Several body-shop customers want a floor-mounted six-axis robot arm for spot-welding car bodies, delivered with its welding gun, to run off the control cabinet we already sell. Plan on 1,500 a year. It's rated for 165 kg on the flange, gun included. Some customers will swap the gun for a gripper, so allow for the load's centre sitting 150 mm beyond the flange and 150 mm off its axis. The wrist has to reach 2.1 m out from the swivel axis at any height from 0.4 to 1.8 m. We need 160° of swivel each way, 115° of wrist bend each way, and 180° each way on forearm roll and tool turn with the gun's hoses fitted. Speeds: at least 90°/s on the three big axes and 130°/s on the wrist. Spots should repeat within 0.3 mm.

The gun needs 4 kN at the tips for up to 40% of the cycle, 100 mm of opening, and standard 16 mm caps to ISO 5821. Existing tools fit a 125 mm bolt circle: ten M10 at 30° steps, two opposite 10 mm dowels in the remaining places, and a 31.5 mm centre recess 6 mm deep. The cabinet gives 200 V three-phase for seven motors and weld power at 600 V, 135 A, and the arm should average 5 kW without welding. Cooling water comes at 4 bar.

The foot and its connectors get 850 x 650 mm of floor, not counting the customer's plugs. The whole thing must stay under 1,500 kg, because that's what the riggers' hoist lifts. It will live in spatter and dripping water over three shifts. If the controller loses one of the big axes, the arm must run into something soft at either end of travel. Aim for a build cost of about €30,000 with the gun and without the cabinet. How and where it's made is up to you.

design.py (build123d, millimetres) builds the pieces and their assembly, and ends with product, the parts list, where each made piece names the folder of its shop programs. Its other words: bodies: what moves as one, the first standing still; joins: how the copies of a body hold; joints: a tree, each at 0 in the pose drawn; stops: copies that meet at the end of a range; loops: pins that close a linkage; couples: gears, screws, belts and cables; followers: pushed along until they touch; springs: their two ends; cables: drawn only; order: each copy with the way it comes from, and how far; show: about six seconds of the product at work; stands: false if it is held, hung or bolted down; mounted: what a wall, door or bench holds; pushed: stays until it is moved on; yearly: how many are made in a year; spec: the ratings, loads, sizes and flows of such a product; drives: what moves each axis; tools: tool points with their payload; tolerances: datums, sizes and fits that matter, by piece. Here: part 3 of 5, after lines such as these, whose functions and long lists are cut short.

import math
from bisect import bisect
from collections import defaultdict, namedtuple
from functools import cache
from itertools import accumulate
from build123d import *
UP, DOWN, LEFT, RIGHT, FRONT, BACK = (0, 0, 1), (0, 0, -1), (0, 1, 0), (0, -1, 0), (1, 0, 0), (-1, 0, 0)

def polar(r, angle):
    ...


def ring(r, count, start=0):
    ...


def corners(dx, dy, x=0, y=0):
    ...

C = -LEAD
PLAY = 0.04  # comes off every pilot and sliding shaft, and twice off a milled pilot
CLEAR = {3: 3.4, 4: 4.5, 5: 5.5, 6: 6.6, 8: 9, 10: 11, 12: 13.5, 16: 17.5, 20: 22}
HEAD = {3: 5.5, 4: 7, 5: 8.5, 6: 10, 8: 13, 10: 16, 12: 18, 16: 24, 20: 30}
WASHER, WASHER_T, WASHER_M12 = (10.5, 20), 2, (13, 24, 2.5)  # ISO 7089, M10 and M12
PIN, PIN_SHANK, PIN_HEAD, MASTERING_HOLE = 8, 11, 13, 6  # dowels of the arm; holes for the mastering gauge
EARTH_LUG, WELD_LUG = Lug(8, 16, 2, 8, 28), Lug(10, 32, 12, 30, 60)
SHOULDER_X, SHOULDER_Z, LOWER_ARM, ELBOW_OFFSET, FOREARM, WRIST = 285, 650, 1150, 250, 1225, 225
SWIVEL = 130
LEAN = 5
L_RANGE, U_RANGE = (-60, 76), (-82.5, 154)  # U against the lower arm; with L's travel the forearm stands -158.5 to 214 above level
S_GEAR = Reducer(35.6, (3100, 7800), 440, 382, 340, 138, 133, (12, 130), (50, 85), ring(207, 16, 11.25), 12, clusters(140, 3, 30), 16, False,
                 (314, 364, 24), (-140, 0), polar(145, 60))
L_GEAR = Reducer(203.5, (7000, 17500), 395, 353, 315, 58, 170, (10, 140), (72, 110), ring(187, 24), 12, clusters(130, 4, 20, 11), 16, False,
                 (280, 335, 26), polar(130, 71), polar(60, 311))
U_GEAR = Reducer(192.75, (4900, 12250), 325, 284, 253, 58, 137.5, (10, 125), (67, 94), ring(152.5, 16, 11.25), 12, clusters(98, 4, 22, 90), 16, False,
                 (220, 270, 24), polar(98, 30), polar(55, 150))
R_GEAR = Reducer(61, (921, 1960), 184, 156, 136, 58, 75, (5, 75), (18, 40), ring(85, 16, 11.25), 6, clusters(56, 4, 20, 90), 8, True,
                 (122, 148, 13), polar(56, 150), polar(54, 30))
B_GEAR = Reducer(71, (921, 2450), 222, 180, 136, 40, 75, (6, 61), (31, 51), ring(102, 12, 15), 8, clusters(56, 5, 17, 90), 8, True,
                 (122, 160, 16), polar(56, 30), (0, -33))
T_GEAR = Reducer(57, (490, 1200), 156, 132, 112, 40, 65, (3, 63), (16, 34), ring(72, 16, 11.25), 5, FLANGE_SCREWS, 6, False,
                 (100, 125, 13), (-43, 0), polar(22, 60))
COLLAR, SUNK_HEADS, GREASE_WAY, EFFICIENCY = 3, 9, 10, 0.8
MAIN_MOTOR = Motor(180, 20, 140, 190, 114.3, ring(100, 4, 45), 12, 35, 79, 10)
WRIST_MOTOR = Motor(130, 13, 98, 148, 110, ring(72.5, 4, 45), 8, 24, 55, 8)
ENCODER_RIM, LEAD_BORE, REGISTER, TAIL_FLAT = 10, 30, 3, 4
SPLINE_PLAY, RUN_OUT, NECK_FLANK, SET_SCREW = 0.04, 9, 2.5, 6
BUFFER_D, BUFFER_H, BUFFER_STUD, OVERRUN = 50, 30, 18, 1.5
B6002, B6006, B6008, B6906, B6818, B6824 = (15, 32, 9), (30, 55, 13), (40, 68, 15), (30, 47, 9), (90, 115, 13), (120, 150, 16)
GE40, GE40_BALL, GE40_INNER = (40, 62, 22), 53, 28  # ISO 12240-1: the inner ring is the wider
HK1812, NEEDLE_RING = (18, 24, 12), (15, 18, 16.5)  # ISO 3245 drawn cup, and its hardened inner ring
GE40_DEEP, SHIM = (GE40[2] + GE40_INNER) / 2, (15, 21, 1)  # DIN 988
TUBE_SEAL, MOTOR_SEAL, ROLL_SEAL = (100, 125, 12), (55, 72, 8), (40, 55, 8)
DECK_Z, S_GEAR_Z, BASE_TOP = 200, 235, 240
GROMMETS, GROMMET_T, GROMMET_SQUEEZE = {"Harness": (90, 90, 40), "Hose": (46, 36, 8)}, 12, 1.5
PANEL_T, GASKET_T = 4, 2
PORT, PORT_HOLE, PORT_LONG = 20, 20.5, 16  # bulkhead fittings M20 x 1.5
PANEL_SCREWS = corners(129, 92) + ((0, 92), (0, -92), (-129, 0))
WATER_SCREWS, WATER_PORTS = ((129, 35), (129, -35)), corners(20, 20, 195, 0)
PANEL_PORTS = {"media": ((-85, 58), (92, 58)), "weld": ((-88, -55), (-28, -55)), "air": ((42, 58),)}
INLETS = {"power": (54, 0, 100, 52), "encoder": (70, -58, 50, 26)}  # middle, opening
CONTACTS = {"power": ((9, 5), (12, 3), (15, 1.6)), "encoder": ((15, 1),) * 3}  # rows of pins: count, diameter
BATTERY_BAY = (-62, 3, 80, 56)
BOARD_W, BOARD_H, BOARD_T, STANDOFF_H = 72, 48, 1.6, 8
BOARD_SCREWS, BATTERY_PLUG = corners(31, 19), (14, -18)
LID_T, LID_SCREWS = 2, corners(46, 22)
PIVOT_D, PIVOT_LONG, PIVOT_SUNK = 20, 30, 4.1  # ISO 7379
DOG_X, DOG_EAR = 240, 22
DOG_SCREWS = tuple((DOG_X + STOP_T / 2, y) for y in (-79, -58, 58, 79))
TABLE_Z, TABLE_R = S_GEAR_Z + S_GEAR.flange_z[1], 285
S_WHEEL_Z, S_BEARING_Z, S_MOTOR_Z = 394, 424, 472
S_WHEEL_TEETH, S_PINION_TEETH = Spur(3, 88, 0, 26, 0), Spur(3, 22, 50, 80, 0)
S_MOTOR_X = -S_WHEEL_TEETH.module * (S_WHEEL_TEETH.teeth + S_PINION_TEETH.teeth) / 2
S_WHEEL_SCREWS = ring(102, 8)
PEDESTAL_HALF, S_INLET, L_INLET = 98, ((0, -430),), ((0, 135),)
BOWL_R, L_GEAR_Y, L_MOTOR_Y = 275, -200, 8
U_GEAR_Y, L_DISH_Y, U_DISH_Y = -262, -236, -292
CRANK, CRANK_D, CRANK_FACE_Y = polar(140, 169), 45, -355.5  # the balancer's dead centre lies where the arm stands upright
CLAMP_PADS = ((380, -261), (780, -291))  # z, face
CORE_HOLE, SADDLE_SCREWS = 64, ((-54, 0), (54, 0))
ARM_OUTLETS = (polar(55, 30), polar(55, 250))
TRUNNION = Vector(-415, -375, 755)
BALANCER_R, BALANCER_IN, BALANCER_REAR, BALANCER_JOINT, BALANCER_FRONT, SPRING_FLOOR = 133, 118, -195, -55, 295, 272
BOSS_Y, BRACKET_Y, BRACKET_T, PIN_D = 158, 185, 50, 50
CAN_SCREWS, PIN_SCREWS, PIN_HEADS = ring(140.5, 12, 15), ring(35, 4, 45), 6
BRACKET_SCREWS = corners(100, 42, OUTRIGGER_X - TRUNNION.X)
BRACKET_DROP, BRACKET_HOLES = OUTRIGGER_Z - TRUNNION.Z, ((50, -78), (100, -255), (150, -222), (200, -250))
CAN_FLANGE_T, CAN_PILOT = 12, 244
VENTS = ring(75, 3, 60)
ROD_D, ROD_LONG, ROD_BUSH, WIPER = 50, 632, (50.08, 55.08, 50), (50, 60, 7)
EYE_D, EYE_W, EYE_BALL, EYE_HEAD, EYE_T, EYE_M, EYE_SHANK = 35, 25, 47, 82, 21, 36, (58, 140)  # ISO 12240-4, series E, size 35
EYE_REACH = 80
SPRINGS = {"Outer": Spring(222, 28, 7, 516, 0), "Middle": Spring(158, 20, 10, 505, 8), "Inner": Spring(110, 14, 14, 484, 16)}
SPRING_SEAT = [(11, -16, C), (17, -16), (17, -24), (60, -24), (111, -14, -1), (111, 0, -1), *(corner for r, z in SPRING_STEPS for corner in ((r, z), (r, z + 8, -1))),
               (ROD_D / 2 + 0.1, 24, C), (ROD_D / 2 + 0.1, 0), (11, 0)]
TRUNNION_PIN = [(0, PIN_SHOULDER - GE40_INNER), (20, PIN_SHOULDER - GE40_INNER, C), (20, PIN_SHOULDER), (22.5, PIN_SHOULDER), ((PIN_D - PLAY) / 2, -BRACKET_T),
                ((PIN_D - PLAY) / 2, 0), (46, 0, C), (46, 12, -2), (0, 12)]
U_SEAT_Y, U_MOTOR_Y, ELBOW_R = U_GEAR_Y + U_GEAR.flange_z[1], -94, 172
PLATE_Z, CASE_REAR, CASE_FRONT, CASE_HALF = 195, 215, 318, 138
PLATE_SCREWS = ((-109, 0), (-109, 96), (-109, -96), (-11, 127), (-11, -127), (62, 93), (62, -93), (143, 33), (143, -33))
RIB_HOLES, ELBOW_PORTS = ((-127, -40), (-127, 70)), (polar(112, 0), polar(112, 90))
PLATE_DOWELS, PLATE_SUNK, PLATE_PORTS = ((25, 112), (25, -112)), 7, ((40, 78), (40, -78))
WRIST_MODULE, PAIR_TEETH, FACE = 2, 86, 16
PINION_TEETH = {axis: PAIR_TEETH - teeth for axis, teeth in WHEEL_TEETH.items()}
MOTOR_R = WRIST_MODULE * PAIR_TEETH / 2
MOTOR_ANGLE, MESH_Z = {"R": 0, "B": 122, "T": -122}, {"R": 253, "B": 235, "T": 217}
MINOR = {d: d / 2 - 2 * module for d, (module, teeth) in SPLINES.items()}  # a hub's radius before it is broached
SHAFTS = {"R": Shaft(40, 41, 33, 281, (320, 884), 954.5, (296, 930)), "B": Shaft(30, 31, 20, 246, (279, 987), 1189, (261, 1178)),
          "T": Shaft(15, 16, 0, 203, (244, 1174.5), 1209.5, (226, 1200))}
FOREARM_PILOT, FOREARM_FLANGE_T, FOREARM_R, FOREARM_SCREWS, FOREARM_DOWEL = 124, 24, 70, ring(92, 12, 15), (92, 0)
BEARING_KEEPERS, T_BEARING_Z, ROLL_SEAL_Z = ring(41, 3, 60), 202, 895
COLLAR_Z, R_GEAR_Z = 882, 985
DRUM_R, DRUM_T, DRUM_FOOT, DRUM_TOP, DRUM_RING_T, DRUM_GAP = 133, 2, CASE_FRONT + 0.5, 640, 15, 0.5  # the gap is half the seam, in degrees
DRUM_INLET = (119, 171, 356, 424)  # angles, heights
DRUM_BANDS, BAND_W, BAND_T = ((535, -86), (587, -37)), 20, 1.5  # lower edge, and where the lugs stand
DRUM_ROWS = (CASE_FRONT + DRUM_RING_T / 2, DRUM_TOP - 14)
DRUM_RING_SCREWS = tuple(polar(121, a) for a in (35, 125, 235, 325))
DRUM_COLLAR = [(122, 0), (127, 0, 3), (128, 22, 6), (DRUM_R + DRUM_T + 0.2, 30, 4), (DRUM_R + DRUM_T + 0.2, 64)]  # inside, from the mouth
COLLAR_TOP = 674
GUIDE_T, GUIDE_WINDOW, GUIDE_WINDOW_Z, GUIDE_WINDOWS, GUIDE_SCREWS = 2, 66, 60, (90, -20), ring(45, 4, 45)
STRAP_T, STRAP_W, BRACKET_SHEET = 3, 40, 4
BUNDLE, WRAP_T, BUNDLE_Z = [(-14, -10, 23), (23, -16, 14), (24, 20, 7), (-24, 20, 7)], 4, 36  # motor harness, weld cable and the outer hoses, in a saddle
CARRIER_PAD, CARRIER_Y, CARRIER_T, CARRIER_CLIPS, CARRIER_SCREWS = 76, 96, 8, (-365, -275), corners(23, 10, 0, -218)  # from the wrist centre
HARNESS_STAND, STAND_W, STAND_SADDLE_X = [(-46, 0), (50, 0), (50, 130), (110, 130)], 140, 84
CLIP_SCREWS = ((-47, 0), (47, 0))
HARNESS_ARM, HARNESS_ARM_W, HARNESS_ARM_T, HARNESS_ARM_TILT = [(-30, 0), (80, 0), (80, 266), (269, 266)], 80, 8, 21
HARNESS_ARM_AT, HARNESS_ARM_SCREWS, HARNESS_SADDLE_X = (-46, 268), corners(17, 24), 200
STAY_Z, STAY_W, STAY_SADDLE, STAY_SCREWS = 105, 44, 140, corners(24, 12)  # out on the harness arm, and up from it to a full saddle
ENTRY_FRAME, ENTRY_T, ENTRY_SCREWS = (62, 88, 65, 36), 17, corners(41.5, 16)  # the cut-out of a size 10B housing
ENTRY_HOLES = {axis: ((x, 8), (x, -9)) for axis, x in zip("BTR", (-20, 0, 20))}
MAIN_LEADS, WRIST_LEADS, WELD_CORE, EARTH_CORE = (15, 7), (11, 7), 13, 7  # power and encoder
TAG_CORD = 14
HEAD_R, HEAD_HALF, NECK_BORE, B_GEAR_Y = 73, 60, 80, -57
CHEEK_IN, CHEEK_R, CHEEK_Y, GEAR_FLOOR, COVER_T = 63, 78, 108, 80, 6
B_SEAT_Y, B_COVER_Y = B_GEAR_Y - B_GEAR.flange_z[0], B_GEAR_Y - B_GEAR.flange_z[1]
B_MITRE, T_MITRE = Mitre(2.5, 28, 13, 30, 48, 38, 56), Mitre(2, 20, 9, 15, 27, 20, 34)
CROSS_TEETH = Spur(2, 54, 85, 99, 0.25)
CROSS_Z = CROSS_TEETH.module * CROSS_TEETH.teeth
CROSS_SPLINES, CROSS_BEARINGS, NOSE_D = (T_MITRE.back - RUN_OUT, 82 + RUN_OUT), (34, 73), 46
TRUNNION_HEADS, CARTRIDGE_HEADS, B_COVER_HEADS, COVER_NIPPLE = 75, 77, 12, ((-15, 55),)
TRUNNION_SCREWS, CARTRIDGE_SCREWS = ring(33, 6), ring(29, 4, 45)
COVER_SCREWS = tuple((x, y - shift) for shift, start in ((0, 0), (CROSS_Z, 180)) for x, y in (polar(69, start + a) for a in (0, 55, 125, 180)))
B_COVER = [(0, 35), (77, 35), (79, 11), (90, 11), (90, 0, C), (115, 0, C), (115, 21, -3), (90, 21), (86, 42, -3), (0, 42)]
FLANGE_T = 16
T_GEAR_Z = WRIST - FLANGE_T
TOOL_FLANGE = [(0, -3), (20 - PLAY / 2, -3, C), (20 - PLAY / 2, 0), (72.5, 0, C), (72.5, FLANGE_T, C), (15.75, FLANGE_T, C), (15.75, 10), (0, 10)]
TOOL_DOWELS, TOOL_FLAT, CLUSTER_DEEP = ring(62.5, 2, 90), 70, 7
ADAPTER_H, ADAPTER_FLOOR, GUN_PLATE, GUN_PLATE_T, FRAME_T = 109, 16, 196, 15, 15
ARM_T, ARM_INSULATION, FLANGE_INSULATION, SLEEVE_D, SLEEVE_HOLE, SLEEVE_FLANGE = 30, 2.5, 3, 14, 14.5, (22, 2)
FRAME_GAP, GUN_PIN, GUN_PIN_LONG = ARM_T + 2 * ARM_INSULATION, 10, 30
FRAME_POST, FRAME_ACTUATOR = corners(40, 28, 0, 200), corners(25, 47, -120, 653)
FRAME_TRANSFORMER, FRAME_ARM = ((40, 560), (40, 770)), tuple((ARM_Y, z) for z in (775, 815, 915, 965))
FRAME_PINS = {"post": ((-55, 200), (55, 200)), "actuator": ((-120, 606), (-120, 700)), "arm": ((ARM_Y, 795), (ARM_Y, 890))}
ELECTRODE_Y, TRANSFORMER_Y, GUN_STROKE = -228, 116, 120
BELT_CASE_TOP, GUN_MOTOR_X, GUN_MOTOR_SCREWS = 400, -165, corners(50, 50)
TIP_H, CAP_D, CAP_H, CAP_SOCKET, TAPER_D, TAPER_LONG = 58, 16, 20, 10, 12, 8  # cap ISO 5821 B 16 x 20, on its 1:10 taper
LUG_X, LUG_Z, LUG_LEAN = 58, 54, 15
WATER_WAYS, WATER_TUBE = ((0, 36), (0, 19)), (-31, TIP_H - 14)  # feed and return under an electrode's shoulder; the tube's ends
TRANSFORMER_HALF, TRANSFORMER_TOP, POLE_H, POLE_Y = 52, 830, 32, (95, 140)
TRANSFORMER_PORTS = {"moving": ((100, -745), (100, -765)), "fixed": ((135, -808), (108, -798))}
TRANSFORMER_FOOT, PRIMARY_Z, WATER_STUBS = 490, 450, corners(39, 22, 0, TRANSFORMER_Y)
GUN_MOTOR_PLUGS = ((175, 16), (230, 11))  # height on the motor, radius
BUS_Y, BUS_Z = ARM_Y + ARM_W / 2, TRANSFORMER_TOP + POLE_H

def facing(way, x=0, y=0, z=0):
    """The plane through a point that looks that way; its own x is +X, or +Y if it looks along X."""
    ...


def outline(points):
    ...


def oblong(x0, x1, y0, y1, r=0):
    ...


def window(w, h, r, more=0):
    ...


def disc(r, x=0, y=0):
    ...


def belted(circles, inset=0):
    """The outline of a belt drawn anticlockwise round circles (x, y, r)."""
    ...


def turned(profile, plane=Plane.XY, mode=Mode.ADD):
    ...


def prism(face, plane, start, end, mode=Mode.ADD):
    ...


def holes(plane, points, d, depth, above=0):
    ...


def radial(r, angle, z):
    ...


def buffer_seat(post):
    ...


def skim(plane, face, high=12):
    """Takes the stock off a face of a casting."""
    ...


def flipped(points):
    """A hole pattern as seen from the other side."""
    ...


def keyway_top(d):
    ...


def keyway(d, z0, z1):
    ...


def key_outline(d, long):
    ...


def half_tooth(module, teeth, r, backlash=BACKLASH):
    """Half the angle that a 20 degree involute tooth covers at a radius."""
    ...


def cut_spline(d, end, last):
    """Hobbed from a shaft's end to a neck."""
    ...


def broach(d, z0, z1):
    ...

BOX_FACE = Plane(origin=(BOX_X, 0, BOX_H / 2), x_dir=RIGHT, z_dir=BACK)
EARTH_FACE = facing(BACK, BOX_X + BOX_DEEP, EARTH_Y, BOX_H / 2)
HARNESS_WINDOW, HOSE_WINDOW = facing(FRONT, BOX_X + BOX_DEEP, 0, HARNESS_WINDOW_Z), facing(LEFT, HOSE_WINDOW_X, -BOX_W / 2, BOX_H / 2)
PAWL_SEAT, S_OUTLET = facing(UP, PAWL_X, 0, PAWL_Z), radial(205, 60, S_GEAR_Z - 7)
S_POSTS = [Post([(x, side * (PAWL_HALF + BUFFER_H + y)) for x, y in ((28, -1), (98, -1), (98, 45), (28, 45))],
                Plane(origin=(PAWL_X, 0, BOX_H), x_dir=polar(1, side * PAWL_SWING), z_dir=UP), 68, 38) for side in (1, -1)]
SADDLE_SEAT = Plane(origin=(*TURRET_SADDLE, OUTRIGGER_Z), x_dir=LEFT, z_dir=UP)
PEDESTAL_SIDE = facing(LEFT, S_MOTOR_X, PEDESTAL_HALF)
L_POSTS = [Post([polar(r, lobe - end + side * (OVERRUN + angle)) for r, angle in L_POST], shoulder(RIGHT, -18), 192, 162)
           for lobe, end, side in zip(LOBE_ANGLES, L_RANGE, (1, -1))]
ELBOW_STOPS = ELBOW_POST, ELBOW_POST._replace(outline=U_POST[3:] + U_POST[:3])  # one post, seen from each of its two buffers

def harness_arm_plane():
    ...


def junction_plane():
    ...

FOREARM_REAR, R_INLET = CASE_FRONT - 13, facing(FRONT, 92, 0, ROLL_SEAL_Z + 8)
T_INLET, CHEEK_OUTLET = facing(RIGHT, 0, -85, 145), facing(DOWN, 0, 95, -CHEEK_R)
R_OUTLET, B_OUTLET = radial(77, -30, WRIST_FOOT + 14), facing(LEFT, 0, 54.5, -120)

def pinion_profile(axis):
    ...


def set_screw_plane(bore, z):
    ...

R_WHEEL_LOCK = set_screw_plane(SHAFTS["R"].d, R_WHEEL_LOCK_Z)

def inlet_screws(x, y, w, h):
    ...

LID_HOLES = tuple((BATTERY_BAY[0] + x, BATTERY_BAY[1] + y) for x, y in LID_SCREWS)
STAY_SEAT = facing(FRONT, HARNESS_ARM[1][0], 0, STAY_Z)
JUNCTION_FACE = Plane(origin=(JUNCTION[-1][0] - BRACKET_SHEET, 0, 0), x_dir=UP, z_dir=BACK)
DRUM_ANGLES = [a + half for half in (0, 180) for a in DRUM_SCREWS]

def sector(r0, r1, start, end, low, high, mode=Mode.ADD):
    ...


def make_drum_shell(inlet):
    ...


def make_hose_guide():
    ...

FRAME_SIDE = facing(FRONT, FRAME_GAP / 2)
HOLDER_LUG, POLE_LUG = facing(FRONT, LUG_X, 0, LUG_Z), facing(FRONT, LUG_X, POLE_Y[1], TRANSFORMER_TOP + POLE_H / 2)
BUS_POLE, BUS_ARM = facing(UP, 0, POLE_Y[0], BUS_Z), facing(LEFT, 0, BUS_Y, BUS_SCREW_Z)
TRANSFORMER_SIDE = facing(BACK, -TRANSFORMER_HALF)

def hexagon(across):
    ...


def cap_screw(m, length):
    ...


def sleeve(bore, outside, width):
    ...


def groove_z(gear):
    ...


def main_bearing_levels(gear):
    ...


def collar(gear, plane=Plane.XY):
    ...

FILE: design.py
def plug_in_input(unit, motor_z):
    """The input gear of the L or U reducer: the motor's keyed shaft plugs into it."""
    mouth, floor = motor_z - MAIN_MOTOR.shoulder - 1, motor_z - MAIN_MOTOR.reach - 1
    with BuildPart() as gear:
        turned([(0, 6), (19, 6), (19, 60), (27.5, 70), (27.5, mouth, -1), (17.5, mouth, C), (17.5, floor), (0, floor)])
        collar(unit)
        keyway(MAIN_MOTOR.shaft, floor, mouth)
    return gear.part


def roll_input():
    last = R_GEAR_Z - SHAFTS["R"].splines[1]
    with BuildPart() as gear:
        turned([(17, 10), (28, 10), (28, R_GEAR.length), (20, R_GEAR.length, C), (20, last), (MINOR[40], last), (MINOR[40], 30), (17, 30)])
        collar(R_GEAR)
        broach(SHAFTS["R"].d, 30, last)
    return gear.part


def stub_input(unit, mitre, plane, tail):
    """The input gear of the B or T reducer, with a splined stub for its mitre gear."""
    toe = mitre_toe(mitre) + 0.5
    with BuildPart() as gear:
        turned([(0, toe), (mitre.bore / 2, toe, C), (mitre.bore / 2, mitre.back), (19, mitre.back), (19, mitre.back + tail), (0, mitre.back + tail)])
        collar(unit, plane)
        cut_spline(mitre.bore, toe, mitre.back - RUN_OUT)
    return gear.part


def mitre_toe(mitre):
    return mitre.module * mitre.teeth / 2 - mitre.face / math.sqrt(2) + 0.6 * mitre.module


@cache
def mitre_gear(mitre):
    """A straight mitre gear whose pitch cone has its apex at the origin."""
    m, r, root2 = mitre.module, mitre.module * mitre.teeth / 2, math.sqrt(2)
    cone, small = r * root2, 1 - mitre.face / (r * root2)
    flank = [polar(cone + k * m, half_tooth(m, mitre.teeth * root2, cone + k * m)) for k in (-1.5, -0.8, -0.4, 0, 0.5, 1)]
    heel = [Vector(u / root2, v, 2 * r - u / root2) for u, v in flank + flipped(flank)[::-1]]
    tooth = Solid.make_loft([Wire.make_polygon(heel), Wire.make_polygon([p * small for p in heel])], ruled=True)
    deep = 1.25 * m / root2
    with BuildPart() as gear:
        turned([(MINOR[mitre.bore], mitre_toe(mitre)), ((r - deep) / (r + deep) * mitre_toe(mitre), mitre_toe(mitre)), (r - deep + 0.2, r + deep + 0.2),
                (mitre.hub / 2, r + deep + 2), (mitre.hub / 2, mitre.back - 1.5), (mitre.nose / 2, mitre.back - 1.5), (mitre.nose / 2, mitre.back),
                (mitre.bore / 2, mitre.back), (mitre.bore / 2, mitre.back - RUN_OUT), (MINOR[mitre.bore], mitre.back - RUN_OUT)])
        add([Rot(0, 0, 360 * (k + 0.25) / mitre.teeth) * tooth for k in range(mitre.teeth)])
        broach(mitre.bore, 0, mitre.back - RUN_OUT)
        holes(set_screw_plane(mitre.bore, mitre.back - 6), [(0, 0)], 5, SET_SCREW, above=7)
    return gear.part

@cache
def set_screw():
    with BuildPart() as screw:
        turned([(0, -SET_SCREW), (2.5, -SET_SCREW, C), (2.5, 0), (0, 0)])
        skim(facing(UP, z=-2.3), hexagon(2.5))
    return screw.part


def motor_plugs(motor):
    """Where the power and the encoder lead leave their keyed plugs."""
    half = motor.square / 2
    if motor is MAIN_MOTOR:
        return facing(FRONT, half + 48, 0, 25 - motor.length), facing(FRONT, half - 4, 0, -motor.length - 32)
    return facing(DOWN, half - 16, 0, -motor.length - 40), facing(DOWN, 0, 0, -motor.length - 56)


def lead_bore(motor):
    """Where the winding's leads pass from the stator to the power plug on the brake."""
    return facing(UP, motor.square / 2 - 16, 0, -motor.stator)


def motor_section(motor, start, end):
    """The square frame, notched at the corners for the flange screws."""
    half, notch = motor.square / 2, motor.holes[0][0] - HEAD[motor.m] / 2 - 4
    quarter = [(half - 2, notch, 3), (notch, notch, 10), (notch, half - 2, 3)]
    with BuildPart() as frame:
        prism(outline([(x * c - y * s, x * s + y * c, r) for c, s in ((1, 0), (0, 1), (-1, 0), (0, -1)) for x, y, r in quarter]), Plane.XY, start, end)
        levels = frame.edges().group_by(Axis.Z)
        chamfer(levels[0] + levels[-1], 1.5)
    return frame.part


def keyed_plug(plane, r):
    turned([(0, -55), (r - 2, -55), (r - 2, -34), (r, -34), (r, -20), (r - 2, -20), (r - 3, 0, -1), (0, 0)], plane)


def tie_screws(motor):
    return ring(0.37 * motor.square, 4, 45)


def register(motor, z, mode=Mode.ADD):
    """The spigot that centres the brake on the stator, and the encoder on the brake."""
    room = mode == Mode.SUBTRACT
    prism(disc(motor.square / 4 - PLAY / 2 * (not room)), facing(DOWN, z=z), 0, REGISTER + 0.5 * room, mode)


@cache
def motor_stator(motor):
    half = motor.square / 2
    with BuildPart() as stator:
        prism(oblong(-half, half, -half, half, half / 6), Plane.XY, -motor.plate, 0)
        turned([(0, 0), ((motor.pilot - PLAY) / 2, 0), ((motor.pilot - PLAY) / 2, 5, C), (0, 5)])
        add([motor_section(motor, -motor.stator, -2 * motor.plate), motor_section(motor, -2 * motor.plate, -motor.plate)])
        register(motor, -motor.stator)
        holes(facing(UP), motor.holes, CLEAR[motor.m], motor.plate)
        holes(facing(UP, z=5), [(0, 0)], motor.shaft + 6.1, motor.length)
        prism(disc(0.3 * motor.square + 0.7), Plane.XY, 14.8 - motor.stator, 0.2 - 2 * motor.plate, Mode.SUBTRACT)
        holes(facing(DOWN, z=-motor.stator), tie_screws(motor), 6, 14)
    return stator.part


@cache
def motor_rotor(motor):
    r, free, core, tail = motor.shaft / 2, motor.reach - motor.shoulder, 0.3 * motor.square, -motor.length - 20
    with BuildPart() as rotor:
        turned([(0, tail), (5, tail, C), (5, 4 - motor.length), (r, 4 - motor.length, C), (r, -motor.stator + 1), (r + 3, -motor.stator + 1), (r + 3, 15 - motor.stator),
                (core, 15 - motor.stator), (core, -2 * motor.plate), (r + 3, -2 * motor.plate), (r + 3, motor.shoulder), (r, motor.shoulder), (r, motor.reach, C),
                (0, motor.reach)])
        for long, z in ((free - 10, motor.shoulder + free / 2), (25, -(motor.stator + motor.length) / 2)):
            prism(key_outline(motor.shaft, long), facing(FRONT, z=z), r - 4, keyway_top(motor.shaft) - 0.3)
        holes(facing(UP, z=motor.reach), [(0, 0)], motor.m, 2.5 * motor.m)
        skim(facing(UP, z=tail), oblong(TAIL_FLAT, 6, -5, 5), 16)
    return rotor.part


def brake_disc_profile(motor, gap=0):
    hub, rim, middle = motor.shaft / 2 + 9 + gap, 0.3 * motor.square + gap, -(motor.stator + motor.length) / 2
    return [(hub, middle - 4 - gap), (rim, middle - 4 - gap), (rim, middle + 4 + gap), (hub, middle + 4 + gap)]


@cache
def motor_brake(motor):
    with BuildPart() as brake:
        add(motor_section(motor, -motor.length, -motor.stator))
        keyed_plug(motor_plugs(motor)[0], 0.12 * motor.square)
        register(motor, -motor.stator, Mode.SUBTRACT)
        register(motor, -motor.length)
        holes(facing(UP), [(0, 0)], motor.shaft + 20, motor.length + REGISTER)
        turned(brake_disc_profile(motor, 0.2), mode=Mode.SUBTRACT)
        holes(facing(UP), tie_screws(motor), CLEAR[6], motor.length)
        holes(lead_bore(motor), [(0, 0)], 10, LEAD_BORE)
    return brake.part


@cache
def motor_brake_disc(motor):
    middle = -(motor.stator + motor.length) / 2
    with BuildPart() as lining:
        turned(brake_disc_profile(motor))
        add(Pos(0, 0, middle - 15) * sleeve(motor.shaft, motor.shaft + 19, 30))
        keyway(motor.shaft, middle - 15, middle + 15)
    return lining.part


@cache
def motor_encoder(motor):
    half, end, (power, signal) = motor.square / 2, -motor.length, motor_plugs(motor)
    with BuildPart() as encoder:
        turned([(0, end), (0.88 * half, end), (0.87 * half, end - ENCODER_RIM, 2), (0.62 * half, end - ENCODER_RIM), (0.6 * half, end - 0.55 * half, 6), (0, end - 0.55 * half)])
        keyed_plug(signal, 0.07 * motor.square)
        for angle in (middle + step for middle in (90, 180, 270) for step in range(-30, 31, 10)):
            fin = outline([(0.55 * half, end - 1), (0.8 * half, end - 1), (0.68 * half, end - 0.44 * half), (0.55 * half, end - 0.44 * half)])
            prism(fin, Plane.XZ.rotated((0, 0, angle)), -1.5, 1.5)
        holes(power, [(0, 0)], 0.25 * motor.square, 55)
        register(motor, end, Mode.SUBTRACT)
        turned(encoder_disc_profile(0.1), facing(DOWN, z=end), Mode.SUBTRACT)
        holes(facing(UP, z=end), [(0, 0)], 14, 22)
        holes(facing(UP, z=end), tie_screws(motor), CLEAR[6], ENCODER_RIM)
    return encoder.part


def encoder_disc_profile(gap=0):
    return [(0, 4 - gap), (9 + gap, 4 - gap), (9 + gap, 14 - gap), (25 + gap, 14 - gap), (25 + gap, 16 + gap), (9 + gap, 16 + gap), (9 + gap, 19 + gap), (0, 19 + gap)]


@cache
def encoder_disc():
    """Its hub sits on the flat of the rotor's tail."""
    with BuildPart() as code_disc:
        turned(encoder_disc_profile())
        skim(Plane.XY, disc(5) - oblong(TAIL_FLAT, 6, -5, 5), 19)
    return code_disc.part


@cache
def fitting(across, long):
    """A gland, union or round socket that a nut holds in a plate."""
    with BuildPart() as body:
        prism(hexagon(across), Plane.XY, 0, 8)
        turned([(0, -PORT_LONG), (PORT / 2, -PORT_LONG, C), (PORT / 2, 4), (across / 2 - 3, 4), (across / 2 - 3, 14), (across / 2 - 1, 14), (across / 2 - 1, long, -2), (0, long)])
        holes(facing(UP, z=long), [(0, 0)], 14, long + PORT_LONG)
    return body.part


def inlet(kind):
    w, h = INLETS[kind][2:]
    with BuildPart() as socket:
        prism(oblong(-w / 2 - 11, w / 2 + 11, -h / 2 - 6, h / 2 + 6, 4), Plane.XY, 0, 4)
        prism(oblong(1 - w / 2, w / 2 - 1, 1 - h / 2, h / 2 - 1, 4), Plane.XY, -14, 28)
        skim(facing(UP, z=12), oblong(4 - w / 2, w / 2 - 4, 4 - h / 2, h / 2 - 4, 2), 20)
        for row, (count, d) in enumerate(CONTACTS[kind], -1):
            with Locations((0, row * h / 4, 17)), GridLocations((w - 10) / count, 0, count, 1):
                Cylinder(d / 2, 12)
        holes(facing(UP, z=4), inlet_screws(0, 0, w, h), CLEAR[4], 4)
    return socket.part


def entry_frame():
    """It is split, and its rubber inserts grip leads that have their plugs on."""
    with BuildPart() as frame:
        prism(window(98, 58, 5), Plane.XY, 0, ENTRY_T)
        holes(facing(UP, z=ENTRY_T), ENTRY_SCREWS, CLEAR[5], ENTRY_T)
        for d, row in zip(WRIST_LEADS, zip(*ENTRY_HOLES.values())):
            holes(facing(UP, z=ENTRY_T), row, d, ENTRY_T)
    return frame.part


@cache
def band_clamp():
    r = DRUM_R + DRUM_T
    with BuildPart() as band:
        prism(disc(r + BAND_T) + oblong(r - 2, r + 17, -12, 12, 4) - disc(r) - oblong(0, r + 20, -3, 3), Plane.XY, 0, BAND_W)
        add(facing(RIGHT, r + 9, -12, BAND_W / 2) * cap_screw(6, 35))
    return band.part


def cable_tag():
    face = Plane.YZ.rotated((90, 0, 0))
    with BuildPart() as tag:
        prism(oblong(-22, 22, TAG_CORD, TAG_CORD + 55, 3), face, -0.5, 0.5)
        holes(face.offset(0.5), [(0, TAG_CORD + 5)], 4, 1)
    return tag.part


@cache
def grease_nipple():
    with BuildPart() as nipple:
        prism(hexagon(11), Plane.XY, 0, 4)
        turned([(1, -6), (4, -6, C), (4, 2), (2.4, 8), (3.3, 10), (2.2, 13), (1, 13)])
    return nipple.part


@cache
def grease_plug():
    with BuildPart() as plug:
        turned([(0, -6), (4, -6, C), (4, 0), (0, 0)])
        skim(facing(UP, z=-4), hexagon(4))
    return plug.part


ELBOW_MOUTH = facing(FRONT, 22, 0, 14)


@cache
def hose_elbow():
    with BuildPart() as elbow_body:
        prism(hexagon(12), Plane.XY, 0, 5)
        turned([(0, -6), (4, -6, C), (4, 2), (5, 2), (5, 14), (0, 14)])
        turned([(0, -28), (6.5, -28, 2), (6.5, 0, -1), (0, 0)], ELBOW_MOUTH)
        holes(facing(DOWN, z=-6), [(0, 0)], 5, 20)
        holes(ELBOW_MOUTH, [(0, 0)], 6, 25)
    return elbow_body.part


@cache
def water_tube():
    with BuildPart() as tube:
        turned([(2, WATER_TUBE[0]), (3, WATER_TUBE[0]), (3, WATER_TUBE[1]), (2, WATER_TUBE[1])])
    return tube.part


@cache
def electrode_cap():
    with BuildPart() as cap:
        turned([(TAPER_D / 2, 0), (CAP_D / 2, 0), (CAP_D / 2, CAP_H - 5), (3, CAP_H), (0, CAP_H), (0, CAP_SOCKET + 1), (TAPER_D / 2 - CAP_SOCKET / 20, CAP_SOCKET)])
    return cap.part


@cache
def insulating_bush():
    (rim, t), bore = SLEEVE_FLANGE, WASHER[0] / 2
    with BuildPart() as bush:
        turned([(bore, -GUN_PLATE_T - 2), (SLEEVE_D / 2, -GUN_PLATE_T - 2, -0.3), (SLEEVE_D / 2, 0), (rim / 2, 0), (rim / 2, t), (bore, t)])
    return bush.part


def lug_mouth(size):
    return facing(FRONT, size.long, 0, size.barrel / 2 + 1)


@cache
def lug(size):
    half = size.wide / 2
    with BuildPart() as body:
        prism(oblong(-half, half + size.barrel / 2, -half, half, half / 2), Plane.XY, 0, size.t)
        turned([(0, half - size.long), (size.barrel / 2, half - size.long, size.barrel / 4), (size.barrel / 2, 0), (0, 0)], lug_mouth(size))
        holes(facing(DOWN), [(0, 0)], CLEAR[size.m], size.t)
    return body.part


@cache
def harness_wrap():
    """Rubber sheet round the bundle, which the saddle squeezes by a quarter."""
    with BuildPart() as wrap:
        prism(belted(BUNDLE, -WRAP_T), Plane.XZ, -STRAP_W / 2, STRAP_W / 2)
        prism(belted(BUNDLE), Plane.XZ, -STRAP_W / 2, STRAP_W / 2, Mode.SUBTRACT)
    return wrap.part


@cache
def guide_grommet():
    with BuildPart() as grommet:
        turned([(r, z, 2) for r, z in corners(4.5, 13.5, GUIDE_WINDOW / 2 - 1, 102.5)], facing(LEFT, z=GUIDE_WINDOW_Z))
        add(make_hose_guide(), mode=Mode.SUBTRACT)
    return grommet.part


def edge_trim():
    start, end, low, high = DRUM_INLET
    with BuildPart() as trim:
        sector(DRUM_R - 2, DRUM_R + DRUM_T + 2, start - 2, end + 2, low - 5, high + 5)
        sector(DRUM_R - 3, DRUM_R + DRUM_T + 3, start + 1, end - 1, low + 2, high - 2, Mode.SUBTRACT)
        add(make_drum_shell(True), mode=Mode.SUBTRACT)
    return trim.part


@cache
def stop_buffer():
    with BuildPart() as buffer:
        turned([(0, -BUFFER_STUD), (6, -BUFFER_STUD, -1), (6, 0), (BUFFER_D / 2, 0), (BUFFER_D / 2, BUFFER_H, 5), (0, BUFFER_H)])
    return buffer.part


def shoulder_screw():
    r = (PIVOT_D - PLAY) / 2
    with BuildPart() as screw:
        turned([(0, -22), (8, -22, -1), (8, 0), (r, 0), (r, PIVOT_LONG), (15, PIVOT_LONG), (15, PIVOT_LONG + 14, -1), (0, PIVOT_LONG + 14)])
        skim(facing(UP, z=PIVOT_LONG + 5), hexagon(10))
    return screw.part


def can_plug():
    with BuildPart() as plug:
        turned([(0, -14), (24.05, -14, -1), (24.05, 0), (30, 0), (30, 4, 2), (0, 4)])
    return plug.part


def rod_end():
    start, end = EYE_SHANK
    with BuildPart() as eye:
        turned([(0, -end), (EYE_M / 2, -end, -2), (EYE_M / 2, 8 - start), (10, -32), (0, -32)])
        prism(disc(EYE_HEAD / 2), Plane.XZ, -EYE_T / 2, EYE_T / 2)
        Sphere(EYE_BALL / 2 + PLAY, rotation=(90, 0, 0), mode=Mode.SUBTRACT)
    return eye.part


def gun_lug(y0, y1, z0, z1, bolts):
    prism(oblong(y0, y1, z0, z1, 6), FRAME_SIDE, -FRAME_GAP, 0)
    holes(FRAME_SIDE, bolts, CLEAR[10], FRAME_GAP)


GUN_MOTOR_SEAT = facing(UP, GUN_MOTOR_X, ELECTRODE_Y, BELT_CASE_TOP)


def gun_actuator():
    axis = facing(UP, 0, ELECTRODE_Y)
    with BuildPart() as unit:
        prism(outline([(x, y, -9) for x, y in corners(56, 56)]), axis, BELT_CASE_TOP, 705)
        prism(oblong(GUN_MOTOR_X - 62, 50, -60, 60, 8), axis, BELT_CASE_TOP - 45, BELT_CASE_TOP)
        prism(oblong(GUN_MOTOR_X - 59, 47, -57, 57, 8), axis, BELT_CASE_TOP - 53, BELT_CASE_TOP - 45)
        prism(disc(32), axis, 705, 714)
        cover = facing(RIGHT, 0, ELECTRODE_Y - 56, 535)
        prism(oblong(6, 46, -65, 65, 4), cover, 0, 10)
        for face, heads in ((cover.offset(10), corners(12, 56, 26)), (facing(DOWN, 0, ELECTRODE_Y, BELT_CASE_TOP - 53), corners(125, 47, GUN_MOTOR_X / 2 - 6))):
            add([face * Pos(at) * cap_screw(5, 8) for at in heads])
        gun_lug(-178, -78, 590, 716, FRAME_ACTUATOR)
        holes(FRAME_SIDE, FRAME_PINS["actuator"], GUN_PIN, 16)
        holes(GUN_MOTOR_SEAT, GUN_MOTOR_SCREWS, 6, 14)
        prism(disc(18.05), axis, 460, 722, Mode.SUBTRACT)
    return unit.part


def gun_motor():
    axis = GUN_MOTOR_SEAT
    with BuildPart() as motor:
        prism(oblong(-58, 58, -58, 58, 10), axis, 0, 14)
        prism(outline([(x, y, -20) for x, y in corners(55, 55)]), axis, 14, 205)
        prism(outline([(x, y, -25) for x, y in corners(58, 58)]), axis, 120, 150)
        turned([(0, 205), (48, 205), (46, 255, 8), (0, 255)], axis)
        holes(axis.offset(14), GUN_MOTOR_SCREWS, CLEAR[6], 14)
        for x in range(-24, 25, 16):
            for rib in (oblong(x - 3, x + 3, -58, 58), oblong(-58, 58, x - 3, x + 3)):
                prism(rib, axis, 14, 120)
        for z, r in GUN_MOTOR_PLUGS:
            prism(disc(r), facing(LEFT, GUN_MOTOR_X, ELECTRODE_Y, BELT_CASE_TOP + z), 30, 90)
    return motor.part


def gun_rod():
    with BuildPart() as rod:
        turned([(0, -260), (18, -260), (18, -12, -1), (8, -12), (8, 16, -1), (0, 16)])
    return rod.part


def gun_transformer():
    with BuildPart() as unit:
        prism(oblong(-TRANSFORMER_HALF, TRANSFORMER_HALF, 72, 160, 8), Plane.XY, TRANSFORMER_FOOT, TRANSFORMER_TOP)
        prism(oblong(-55, 55, 71, 163, 8), Plane.XY, 610, 710)
        gun_lug(15, 80, 530, 800, FRAME_TRANSFORMER)
        for y, x in zip(POLE_Y, (30, LUG_X)):
            prism(oblong(-30, x, y - 18, y + 18, 2), Plane.XY, TRANSFORMER_TOP, BUS_Z)
        prism(disc(26, 0, TRANSFORMER_Y), Plane.XY, PRIMARY_Z, TRANSFORMER_FOOT)
        for at in WATER_STUBS:
            prism(disc(8, *at), Plane.XY, PRIMARY_Z + 20, TRANSFORMER_FOOT)
        for pole in (BUS_POLE, POLE_LUG):
            holes(pole, [(0, 0)], 10, 20)
        holes(TRANSFORMER_SIDE, sum(TRANSFORMER_PORTS.values(), ()), 8, 10)
    return unit.part


# ---------------------------------------------------------------- Where the links stand
WORLD = Location()
BASE = Rot(0, 0, -SWIVEL)
ARM = Pos(SHOULDER_X, 0, SHOULDER_Z) * Rot(0, LEAN, 0)
UPPER = ARM * Pos(0, 0, LOWER_ARM) * Rot(0, -LEAN, 0) * Pos(-ELBOW_OFFSET, 0, 0)
HAND = UPPER * Pos(0, 0, FOREARM)
CROSS = HAND * Pos(0, 0, CROSS_Z)
GUN = HAND * Pos(0, 0, WRIST)
EYE = (ARM * Pos(CRANK[0], TRUNNION.Y, CRANK[1])).position
PULL = (EYE - TRUNNION).normalized()
BALANCER = Plane(origin=TRUNNION, x_dir=Vector(LEFT).cross(PULL), z_dir=PULL).location
ROD_REAR = (EYE - TRUNNION).length - EYE_REACH - ROD_LONG
SPRING_FITTED = SPRING_FLOOR - ROD_REAR
ROD_TRAVEL = [((ARM * Rot(0, angle - LEAN, 0) * Pos(CRANK[0], TRUNNION.Y, CRANK[1])).position - TRUNNION).length - (EYE - TRUNNION).length
              for angle in range(L_RANGE[0], L_RANGE[1] + 1)]

PLACES, BODIES, AT, SCREWS = defaultdict(list), defaultdict(list), {}, {}


def place(piece, body, *spots):
    """Notes where copies of a piece stand and which body carries them, and gives their names."""
    names = [f"{piece}-{len(PLACES[piece]) + k + 1}" for k in range(len(spots))]
    PLACES[piece] += spots
    BODIES[body] += names
    AT.update(zip(names, spots))
    return names


def on(frame, way, x=0, y=0, z=0):
    return frame * facing(way, x, y, z).location


def along(spot, z, turn=0):
    return spot * Pos(0, 0, z) * Rot(0, 0, turn)


def spread(spot, points):
    return [spot * Pos(x, y) for x, y in points]


def screws(body, spot, points, m, length, under=False, lock=False):
    piece = f"Cap screw M{m}x{length}" + ", thread lock" * (lock or length <= 2.7 * m)
    SCREWS[piece] = m, length
    return place(piece, body, *(at * Rot(180 * under, 0, 0) for at in spread(spot, points)))


def bearing(name, inner_body, outer_body, spot):
    return place(f"Bearing {name} inner ring", inner_body, spot) + place(f"Bearing {name} outer ring", outer_body, spot)


def clocked(body, face, at):
    """A diamond pin that stands out of a face, with its lands across the radius."""
    return place("Diamond pin", body, face * Pos(*at, PIN_HEAD) * Rot(0, 0, 90 + math.degrees(math.atan2(at[1], at[0]))) * Rot(180, 0, 0))


def greased(body, face, inlets=(), outlets=()):
    return place("Grease nipple", body, *spread(face, inlets)) + place("Grease plug", body, *spread(face, outlets))


HERE = [(0, 0)]
Unit = namedtuple("Unit", "parts o_ring case_screws out_screws pin")


def reducer(axis, gear, spot, case_body, carrier_body, input_body, case_length, out_grip, out_length, input_spot=None, carrier_turn=0):
    out = along(spot, 0, carrier_turn)
    parts = (place(f"{axis} reducer case", case_body, spot) + place(f"{axis} reducer carrier", carrier_body, out)
             + place(f"{axis} reducer input gear", input_body, input_spot or spot)
             + place(f"{axis} reducer main bearing", case_body, *(along(spot, z) for z in main_bearing_levels(gear))))
    head = gear.flange_z[1] + B_COVER_HEADS if gear is B_GEAR else gear.flange_z[0]
    return Unit(parts, place(f"{axis} reducer O ring", case_body, along(spot, groove_z(gear))),
                screws(case_body, along(spot, head), gear.case_holes, gear.case_m, case_length, under=gear is not B_GEAR),
                screws(carrier_body, along(out, out_grip if gear.through else -out_grip), gear.out_holes, gear.out_m, out_length, under=not gear.through),
                clocked(carrier_body, out, gear.dowel))


Servo = namedtuple("Servo", "parts rear screws plugs")


def servo(name, motor, spot, body, rotor, plug_turn, shaft_turn=0):
    case, shaft = along(spot, 0, plug_turn), along(spot, 0, shaft_turn)
    parts = place(f"{name} stator", body, case) + place(f"{name} rotor", rotor, shaft)
    rear = [place(f"{name} brake", body, case) + place(f"{name} brake disc", rotor, shaft),
            place(f"{name} encoder", body, case) + place(f"{name} encoder disc", rotor, on(shaft, DOWN, z=-motor.length)),
            screws(body, along(case, -motor.length - ENCODER_RIM), tie_screws(motor), 6, 70, under=True)]
    return Servo(parts, rear, screws(body, along(spot, -motor.plate), motor.holes, motor.m, 35 if motor is MAIN_MOTOR else 30, under=True),
                 [case * plug.location for plug in motor_plugs(motor)])


WASHERS = {5: (5.5, 18, 2), 8: (9, 28, 3), 12: (13.5, 44, 4)}  # ISO 7094


def end_screw(body, spot, m, length, points=((0, 0),)):
    return place(f"End washer M{m}", body, *spread(spot, points)), screws(body, along(spot, WASHERS[m][2]), points, m, length)


def nuts(piece, body, spot, points, under):
    return place(piece, body, *(on(at, DOWN, z=-under) for at in spread(spot, points)))


def saddle(body, spot, length, on_sheet=0):
    fixed = [place("Harness saddle", body, spot), screws(body, along(spot, STRAP_T), SADDLE_SCREWS, 8, length)]
    return fixed + [nuts("Lock nut M8", body, spot, SADDLE_SCREWS, on_sheet)] if on_sheet else fixed


def clip(body, spot, length):
    return place("Conduit clip", body, spot), screws(body, along(spot, STRAP_T), CLIP_SCREWS, 6, length)


def bulkheads(piece, body, spot, points):
    return place(piece, body, *spread(spot, points)), nuts("Bulkhead nut", body, spot, points, PANEL_T)


def bolted(body, spot, points, length):
    """M10 screws on washers, for aluminium and copper."""
    return place("Washer M10", body, *spread(spot, points)), screws(body, along(spot, WASHER_T), points, 10, length)


# Base and its connector box
base = place("Base", "base", BASE)
cable_tube = place("Cable tube", "base", BASE)
grommets = [place("Harness grommet", "base", BASE * HARNESS_WINDOW.offset(6).location),
            place("Hose grommet", "base", on(BASE * HOSE_WINDOW.location, DOWN, z=GROMMET_T - 1.5))]
EARTH = along(BASE * EARTH_FACE.location, 0, -120)
earth = place("Earth lug", "base", EARTH), screws("base", along(EARTH, EARTH_LUG.t), [(0, 0)], EARTH_LUG.m, 12)
PANEL = along(BASE * BOX_FACE.location, GASKET_T + PANEL_T)
BOX_WAY = Plane(PANEL).z_dir
LID = PANEL * Pos(*BATTERY_BAY[:2], LID_T) * Rot(180, 0, 0)
gasket = place("Panel gasket", "base", BASE * BOX_FACE.location)
panel = place("Connector plate", "base", along(PANEL, -PANEL_T))
panel_fittings = [copies for piece, kind in (("Hose union", "air"), ("Round socket", "media"), ("Weld power gland", "weld"))
                  for copies in bulkheads(piece, "base", PANEL, PANEL_PORTS[kind])]
for kind, opening in INLETS.items():
    panel_fittings += [place(f"{kind.title()} inlet", "base", PANEL * Pos(*opening[:2])), screws("base", along(PANEL, 4), inlet_screws(*opening), 4, 8)]
panel_screws = screws("base", PANEL, PANEL_SCREWS, 6, 16)
water_inlets = [place("Water plate", "base", PANEL), screws("base", along(PANEL, PANEL_T), WATER_SCREWS, 6, 20),
                *bulkheads("Hose union", "base", along(PANEL, PANEL_T), WATER_PORTS)]
lid = place("Battery lid", "base", LID)
standoffs = place("Standoff", "base", *spread(LID, BOARD_SCREWS))
board = place("Battery board", "base", along(LID, STANDOFF_H))
board_screws = screws("base", along(LID, STANDOFF_H + BOARD_T), BOARD_SCREWS, 3, 6)
lid_screws = screws("base", along(PANEL, LID_T), LID_HOLES, 4, 8)

# S axis
turret = place("Turret", "turret", WORLD)
s_gear = reducer("S", S_GEAR, Pos(0, 0, S_GEAR_Z), "turret", "base", "S wheel", 55, S_GEAR_Z - DECK_Z, 60, carrier_turn=-SWIVEL)
s_wheel = place("Centre wheel", "S wheel", Pos(0, 0, S_WHEEL_Z))
s_wheel_screws = screws("S wheel", Pos(0, 0, S_WHEEL_Z + S_WHEEL_TEETH.z1), S_WHEEL_SCREWS, 8, 40)
s_bearing = bearing(6824, "S wheel", "turret", Pos(0, 0, S_BEARING_Z))
tube_seal = place("Tube lip seal", "turret", on(WORLD, DOWN, z=S_BEARING_Z + B6824[2] + 2 + TUBE_SEAL[2]))
s_motor = servo("Main motor", MAIN_MOTOR, on(WORLD, DOWN, S_MOTOR_X, 0, S_MOTOR_Z), "turret", "S rotor", 180, 180 / S_PINION_TEETH.teeth)
s_pinion = place("Swivel pinion", "S rotor", AT[s_motor.parts[1]])
s_pinion_end = end_screw("S rotor", along(AT[s_pinion[0]], S_PINION_TEETH.z1), 12, 30)
s_inlet, s_outlet = greased("turret", PEDESTAL_SIDE.location, S_INLET), greased("base", BASE * S_OUTLET.location, outlets=HERE)
pawl = place("Stop pawl", "stop pawl", BASE * PAWL_SEAT.location)
pawl_pivot = place("Shoulder screw", "base", along(AT[pawl[0]], -PIVOT_SUNK))
s_buffers = place("Stop buffer", "base", *(BASE * buffer_seat(post).location for post in S_POSTS))
dog = place("Stop dog", "turret", on(WORLD, FRONT, DOG_X, 0, TABLE_Z))
dog_screws = screws("turret", Pos(0, 0, TABLE_Z - DOG_EAR), DOG_SCREWS, 12, 40, under=True)

# L axis
L_AXIS = on(WORLD, LEFT, SHOULDER_X, 0, SHOULDER_Z)
lower_arm = place("Lower arm", "lower arm", ARM)
l_gear = reducer("L", L_GEAR, along(L_AXIS, L_GEAR_Y), "turret", "lower arm", "L rotor", 60, L_GEAR_Y - L_DISH_Y, 60, carrier_turn=LEAN)
l_seal = place("Motor lip seal", "turret", along(L_AXIS, L_MOTOR_Y - 13) * Rot(180, 0, 0))
l_motor = servo("Main motor", MAIN_MOTOR, along(L_AXIS, L_MOTOR_Y) * Rot(180, 0, 0), "turret", "L rotor", 180)
l_buffers = place("Stop buffer", "turret", *(buffer_seat(post).location for post in L_POSTS))
l_inlet = greased("turret", along(L_AXIS, 2), L_INLET)
arm_outlets = [copy for y, z in ((L_DISH_Y, 0), (U_DISH_Y, LOWER_ARM)) for copy in greased("lower arm", on(ARM, RIGHT, 0, y - 2, z), outlets=ARM_OUTLETS)]

# Balancer
CRANK_AT = on(ARM, RIGHT, CRANK[0], CRANK_FACE_Y, CRANK[1])
crank_pin = place("Crank pin", "lower arm", CRANK_AT)
crank_end = end_screw("lower arm", along(CRANK_AT, 7 + EYE_W), 12, 30)  # its washer must be wider than the ball's bore
brackets, bracket_screws, trunnion_pins, pin_screws, pin_nipples, trunnion_bearings = [], [], [], [], [], []
for side, way in ((1, LEFT), (-1, RIGHT)):
    middle = Pos(TRUNNION + (0, side * BRACKET_Y, 0))
    outer = along(on(middle, way), BRACKET_T / 2)
    brackets += [place("Trunnion bracket", "turret", middle)]
    bracket_screws += [screws("turret", along(middle, BRACKET_DROP + 30), BRACKET_SCREWS, 16, 50)]
    trunnion_pins += [place("Trunnion pin", "turret", outer)]
    pin_screws += [screws("turret", along(outer, PIN_HEADS), PIN_SCREWS, 8, 20)]
    pin_nipples += [greased("turret", along(outer, TRUNNION_PIN[-1][1]), HERE)]
    trunnion_bearings += [place("Bearing GE40 inner ring", "turret", along(on(BALANCER, way), BOSS_Y - GE40_INNER))
                          + place("Bearing GE40 outer ring", "balancer", along(on(BALANCER, way), BOSS_Y - GE40_DEEP))]
housing = place("Balancer housing", "balancer", BALANCER)
CAN = on(BALANCER, DOWN, z=BALANCER_JOINT)
can = place("Balancer can", "balancer", CAN)
can_screws = screws("balancer", along(CAN, CAN_FLANGE_T), CAN_SCREWS, 8, 25)
plug = place("Can plug", "balancer", along(CAN, BALANCER_JOINT - BALANCER_REAR + 5))
NOSE = along(BALANCER, BALANCER_FRONT + 10 - WIPER[2])
rod_bush, wiper = place("Rod bush", "balancer", along(NOSE, -ROD_BUSH[2])), place("Rod wiper", "balancer", NOSE)
breathers = [place("Breather", "balancer", *spread(face, VENTS)) for face in (along(BALANCER, BALANCER_FRONT - 11), along(CAN, BALANCER_JOINT - BALANCER_REAR - 8))]
springs = [place(f"{which} balancer spring", "balancer", along(BALANCER, ROD_REAR + coil.step))[0] for which, coil in SPRINGS.items()]
rod = place("Balancer rod", "balancer rod", along(BALANCER, ROD_REAR))
spring_seat = place("Spring seat", "balancer rod", along(BALANCER, ROD_REAR))
seat_screw = screws("balancer rod", along(BALANCER, ROD_REAR + SPRING_SEAT[0][1]), [(0, 0)], 20, 45, under=True)
eye = place("Rod end", "balancer rod", along(BALANCER, (EYE - TRUNNION).length)) + place("Rod end ball", "lower arm", along(CRANK_AT, 7))
eye_nut = place("Rod end nut", "balancer rod", along(BALANCER, ROD_REAR + ROD_LONG))

# U axis
U_AXIS = on(UPPER, LEFT, ELBOW_OFFSET)
casing = place("Elbow casing", "upper arm", UPPER)
u_gear = reducer("U", U_GEAR, along(U_AXIS, U_GEAR_Y), "upper arm", "lower arm", "U rotor", 45, U_GEAR_Y - U_DISH_Y, 55, carrier_turn=LEAN)
elbow_ports = greased("upper arm", along(U_AXIS, U_MOTOR_Y - 3), ELBOW_PORTS[:1], ELBOW_PORTS[1:])
u_buffers = place("Stop buffer", "upper arm", *(UPPER * buffer_seat(post).location for post in ELBOW_STOPS))
u_seal = place("Motor lip seal", "upper arm", along(U_AXIS, U_MOTOR_Y - 13) * Rot(180, 0, 0))
u_motor = servo("Main motor", MAIN_MOTOR, along(U_AXIS, U_MOTOR_Y) * Rot(180, 0, 0), "upper arm", "U rotor", 90)

# Wrist motors, their spur pairs and the three concentric shafts
motor_plate = place("Motor plate", "upper arm", along(UPPER, PLATE_Z))
plate_dowels = [place(piece, "upper arm", spot)[0] for piece, spot in zip(("Dowel 8x24", "Diamond pin"), spread(along(UPPER, CASE_REAR - PIN_HEAD), PLATE_DOWELS))]
plate_ports = greased("upper arm", on(UPPER, DOWN, z=PLATE_Z), PLATE_PORTS[:1], PLATE_PORTS[1:])
plate_screws = screws("upper arm", along(UPPER, PLATE_Z + PLATE_SUNK), PLATE_SCREWS, 6, 25, under=True)
motors, pinions, pinion_ends, wheels, shafts = {}, {}, {}, {}, {}
for axis, angle in MOTOR_ANGLE.items():
    in_mesh = angle * PAIR_TEETH / PINION_TEETH[axis] + 180 + 180 / PINION_TEETH[axis]
    motors[axis] = servo("Wrist motor", WRIST_MOTOR, UPPER * Pos(*polar(MOTOR_R, angle), PLATE_Z), "upper arm", f"{axis} rotor", 90, in_mesh)
    pinions[axis] = place(f"{axis} pinion", f"{axis} rotor", AT[motors[axis].parts[1]])
    pinion_ends[axis] = end_screw(f"{axis} rotor", along(AT[pinions[axis][0]], pinion_profile(axis)[-1][1]), 8, 40 if axis == "R" else 20)
    wheels[axis] = place(f"{axis} wheel", "R shaft" if axis == "R" else f"{axis} wheel", along(UPPER, MESH_Z[axis]))
    shafts[axis] = place(f"{axis} drive shaft", f"{axis} shaft", UPPER)
r_wheel_lock = place("Set screw", "R shaft", AT[wheels["R"][0]] * R_WHEEL_LOCK.location)
plate_bearing = bearing(6002, "T shaft", "upper arm", along(UPPER, T_BEARING_Z))
circlip = place("Circlip", "upper arm", along(UPPER, T_BEARING_Z + B6002[2]))
shim = place("Shim", "T shaft", AT[circlip[0]])  # chosen to set the backlash of the T shaft's mitre pair
t_bearing = bearing(6002, "T shaft", "B wheel", along(UPPER, MESH_Z["B"]))
b_bearing = bearing(6906, "B shaft", "R shaft", along(UPPER, SHAFTS["B"].shoulders[0] - B6906[2]))
r_bearing = bearing(6008, "R shaft", "upper arm", along(UPPER, FOREARM_REAR))
keepers = end_screw("upper arm", on(UPPER, DOWN, z=FOREARM_REAR), 5, 12, BEARING_KEEPERS)
t_shaft_end = end_screw("T shaft", on(UPPER, DOWN, z=T_BEARING_Z), 5, 12)

# Forearm and R axis
forearm = place("Forearm", "upper arm", UPPER)
forearm_pin = clocked("upper arm", along(UPPER, CASE_FRONT), FOREARM_DOWEL)
forearm_washers = place("Washer M12", "upper arm", *spread(along(UPPER, CASE_FRONT + FOREARM_FLANGE_T), FOREARM_SCREWS))
forearm_screws = screws("upper arm", along(UPPER, CASE_FRONT + FOREARM_FLANGE_T + WASHER_M12[2]), FOREARM_SCREWS, 12, 45, lock=True)
roll_seal = place("Roll lip seal", "upper arm", along(UPPER, ROLL_SEAL_Z - ROLL_SEAL[2]))
r_inlet = greased("upper arm", UPPER * R_INLET.location, outlets=HERE)  # takes its nipple only for greasing: the conduit carrier passes over it
wrist_outlets = [greased("wrist base", HAND * face.location, outlets=HERE) for face in (R_OUTLET, B_OUTLET)]

r_gear = reducer("R", R_GEAR, on(UPPER, DOWN, z=R_GEAR_Z), "upper arm", "wrist base", "R shaft", 35, R_GEAR.length - SUNK_HEADS, 80)
wrist_base = place("Wrist base", "wrist base", HAND)
bevel_cartridge = place("Bevel cartridge", "wrist base", along(UPPER, R_GEAR_Z))
neck_bearings = [bearing(6006, "B shaft", "wrist base", along(UPPER, z)) for z in (SHAFTS["B"].shoulders[1], FOREARM - B_MITRE.back - B6006[2])]
needle_bearing = place("Needle bearing", "B shaft", along(UPPER, SHAFTS["B"].front - HK1812[2]))
needle_ring = place("Needle bearing ring", "T shaft", along(UPPER, SHAFTS["T"].shoulders[1]))


def mitre(size, body, spot):
    gear = B_MITRE if size == "Large" else T_MITRE
    return place(f"{size} mitre gear", body, spot), place("Set screw", body, spot * set_screw_plane(gear.bore, gear.back - 6).location)


# B axis
b_drive_mitre, b_input_mitre = mitre("Large", "B shaft", on(HAND, DOWN)), mitre("Large", "B input", on(HAND, RIGHT))
fork = place("Wrist fork", "fork", HAND)
b_gear = reducer("B", B_GEAR, on(HAND, RIGHT, y=B_GEAR_Y), "fork", "wrist base", "B input", 45, B_GEAR.length - SUNK_HEADS, 80, on(HAND, RIGHT))
bend_cover = place("Bend cover", "fork", on(HAND, RIGHT, y=B_COVER_Y))
cover_nipple = place("Grease nipple", "fork", *spread(on(HAND, RIGHT, y=B_COVER_Y - B_COVER[-1][1]), COVER_NIPPLE))
wrist_trunnion = place("Wrist trunnion", "wrist base", on(HAND, LEFT))
trunnion_screws = screws("wrist base", on(HAND, LEFT, y=TRUNNION_HEADS), TRUNNION_SCREWS, 6, 25)
fork_bearing = bearing(6818, "wrist base", "fork", on(HAND, LEFT, y=GEAR_FLOOR - 1 - B6818[2]))

# T axis: a mitre pair, the spur pair in the left cheek, and a second mitre pair
t_drive_mitre, t_input_mitre = mitre("Small", "T shaft", on(HAND, DOWN)), mitre("Small", "T input", CROSS)
cross_cartridge = place("Cross cartridge", "fork", on(CROSS, LEFT))
cartridge_screws = screws("fork", on(CROSS, LEFT, y=CARTRIDGE_HEADS), CARTRIDGE_SCREWS, 5, 12)
CrossShaft = namedtuple("CrossShaft", "shaft mitre bearings gear end")
first_cross, second_cross = (
    CrossShaft(place("Cross shaft", body, spot), mitre("Small", body, spot),
               [bearing(6002, body, carrier, along(spot, z)) for z in CROSS_BEARINGS], place("Cross gear", gear_body, spot),
               end_screw(body, along(spot, CROSS_TEETH.z1), 5, 12))
    for body, gear_body, carrier, spot in (("first cross shaft", "first cross gear", "wrist base", on(HAND, LEFT)),
                                           ("second cross shaft", "second cross shaft", "fork", on(CROSS, LEFT))))
gear_cover = place("Gear cover", "fork", on(HAND, LEFT, y=CHEEK_Y))
cover_screws = screws("fork", on(HAND, LEFT, y=CHEEK_Y + COVER_T), COVER_SCREWS, 6, 16)
fork_ports = [greased("fork", on(HAND, LEFT, 0, CHEEK_Y + COVER_T, CROSS_Z / 2), HERE), greased("fork", HAND * CHEEK_OUTLET.location, outlets=HERE),
              greased("fork", HAND * T_INLET.location, HERE)]
t_gear = reducer("T", T_GEAR, on(HAND, DOWN, z=T_GEAR_Z), "fork", "flange", "T input", 25, FLANGE_T - CLUSTER_DEEP, 20, CROSS)
tool_flange = place("Tool flange", "flange", along(HAND, T_GEAR_Z))
t_outlet = greased("flange", along(HAND, T_GEAR_Z + TOOL_FLANGE[-1][1]), outlets=HERE)

# Drum, hose guide and harness clamps
drum_ring = place("Drum ring", "upper arm", along(UPPER, CASE_FRONT))
drum_ring_screws = screws("upper arm", along(UPPER, CASE_FRONT + DRUM_RING_T), DRUM_RING_SCREWS, 6, 25)
drum_shells = place("Drum inlet shell", "upper arm", UPPER), place("Drum shell", "upper arm", along(UPPER, 0, 180))
drum_trim = place("Edge trim", "upper arm", UPPER)
drum_top_ring = place("Drum top ring", "upper arm", along(UPPER, DRUM_ROWS[1] - DRUM_RING_T / 2))
drum_collar = place("Drum collar", "upper arm", on(UPPER, DOWN, z=COLLAR_TOP))
drum_screws = [[screws("upper arm", UPPER * radial(r, angle, z).location, [(0, 0)], 5, length) for angle in DRUM_ANGLES]
               for r, z, length in zip((DRUM_R + DRUM_T, DRUM_COLLAR[-1][0] + GUIDE_T), DRUM_ROWS, (10, 12))]
drum_bands = place("Band clamp", "upper arm", *(along(UPPER, z, turn) for z, turn in DRUM_BANDS))
CARRIER_OUT = on(HAND, LEFT, y=CARRIER_Y + CARRIER_T)
CLIPS = [CARRIER_OUT * Pos(0, -z) for z in CARRIER_CLIPS]
carrier = [place("Spacer", "wrist base", *spread(on(HAND, LEFT, y=CARRIER_PAD), flipped(CARRIER_SCREWS))),
           place("Conduit carrier", "wrist base", on(CARRIER_OUT, DOWN)), screws("wrist base", CARRIER_OUT, flipped(CARRIER_SCREWS), 8, 40)]
carrier_clips = [copies for spot in CLIPS for copies in clip("wrist base", spot, 10)]
GUIDE = on(HAND, LEFT, 0, CHEEK_Y + COVER_T + GUIDE_T, CROSS_Z / 2)
hose_guide = place("Hose guide", "fork", GUIDE), screws("fork", GUIDE, GUIDE_SCREWS, 6, 8)
guide_grommets = place("Guide grommet", "fork", *(along(GUIDE, 0, angle - 90) for angle in GUIDE_WINDOWS))
LOW_PAD, HIGH_PAD = (on(ARM, RIGHT, 0, face, z) for z, face in CLAMP_PADS)
HARNESS_ARM_ON, JUNCTION_ON = UPPER * harness_arm_plane().location, UPPER * junction_plane().location
STAY_ON = HARNESS_ARM_ON * STAY_SEAT.location
SADDLES = [SADDLE_SEAT.location, LOW_PAD * Pos(0, -STAND_SADDLE_X, HARNESS_STAND[-1][1] + BRACKET_SHEET), along(HIGH_PAD, BRACKET_SHEET),
           HARNESS_ARM_ON * Pos(HARNESS_SADDLE_X, 0, HARNESS_ARM[-1][1] + HARNESS_ARM_T), STAY_ON * Pos(STAY_SADDLE, 0, HARNESS_ARM_T)]
SADDLE_LINKS = ("turret", "lower arm", "lower arm", "upper arm", "upper arm")
JUNCTION_OUT = JUNCTION_ON * JUNCTION_FACE.location
ENTRY = JUNCTION_OUT * Pos(ENTRY_FRAME[:2])
wraps = [place("Harness wrap", body, along(spot, BUNDLE_Z, turn))[0] for body, spot, turn in zip(SADDLE_LINKS, SADDLES, (180, 0, 0, 0, 180))]
harness_brackets = [place("Harness stand", "lower arm", along(LOW_PAD, 0, -90)), screws("lower arm", along(LOW_PAD, BRACKET_SHEET), SADDLE_SCREWS, 8, 16),
                    place("Core cover", "lower arm", HIGH_PAD)]
harness_arm = place("Harness arm", "upper arm", HARNESS_ARM_ON), screws("upper arm", along(HARNESS_ARM_ON, HARNESS_ARM_T), HARNESS_ARM_SCREWS, 8, 20)
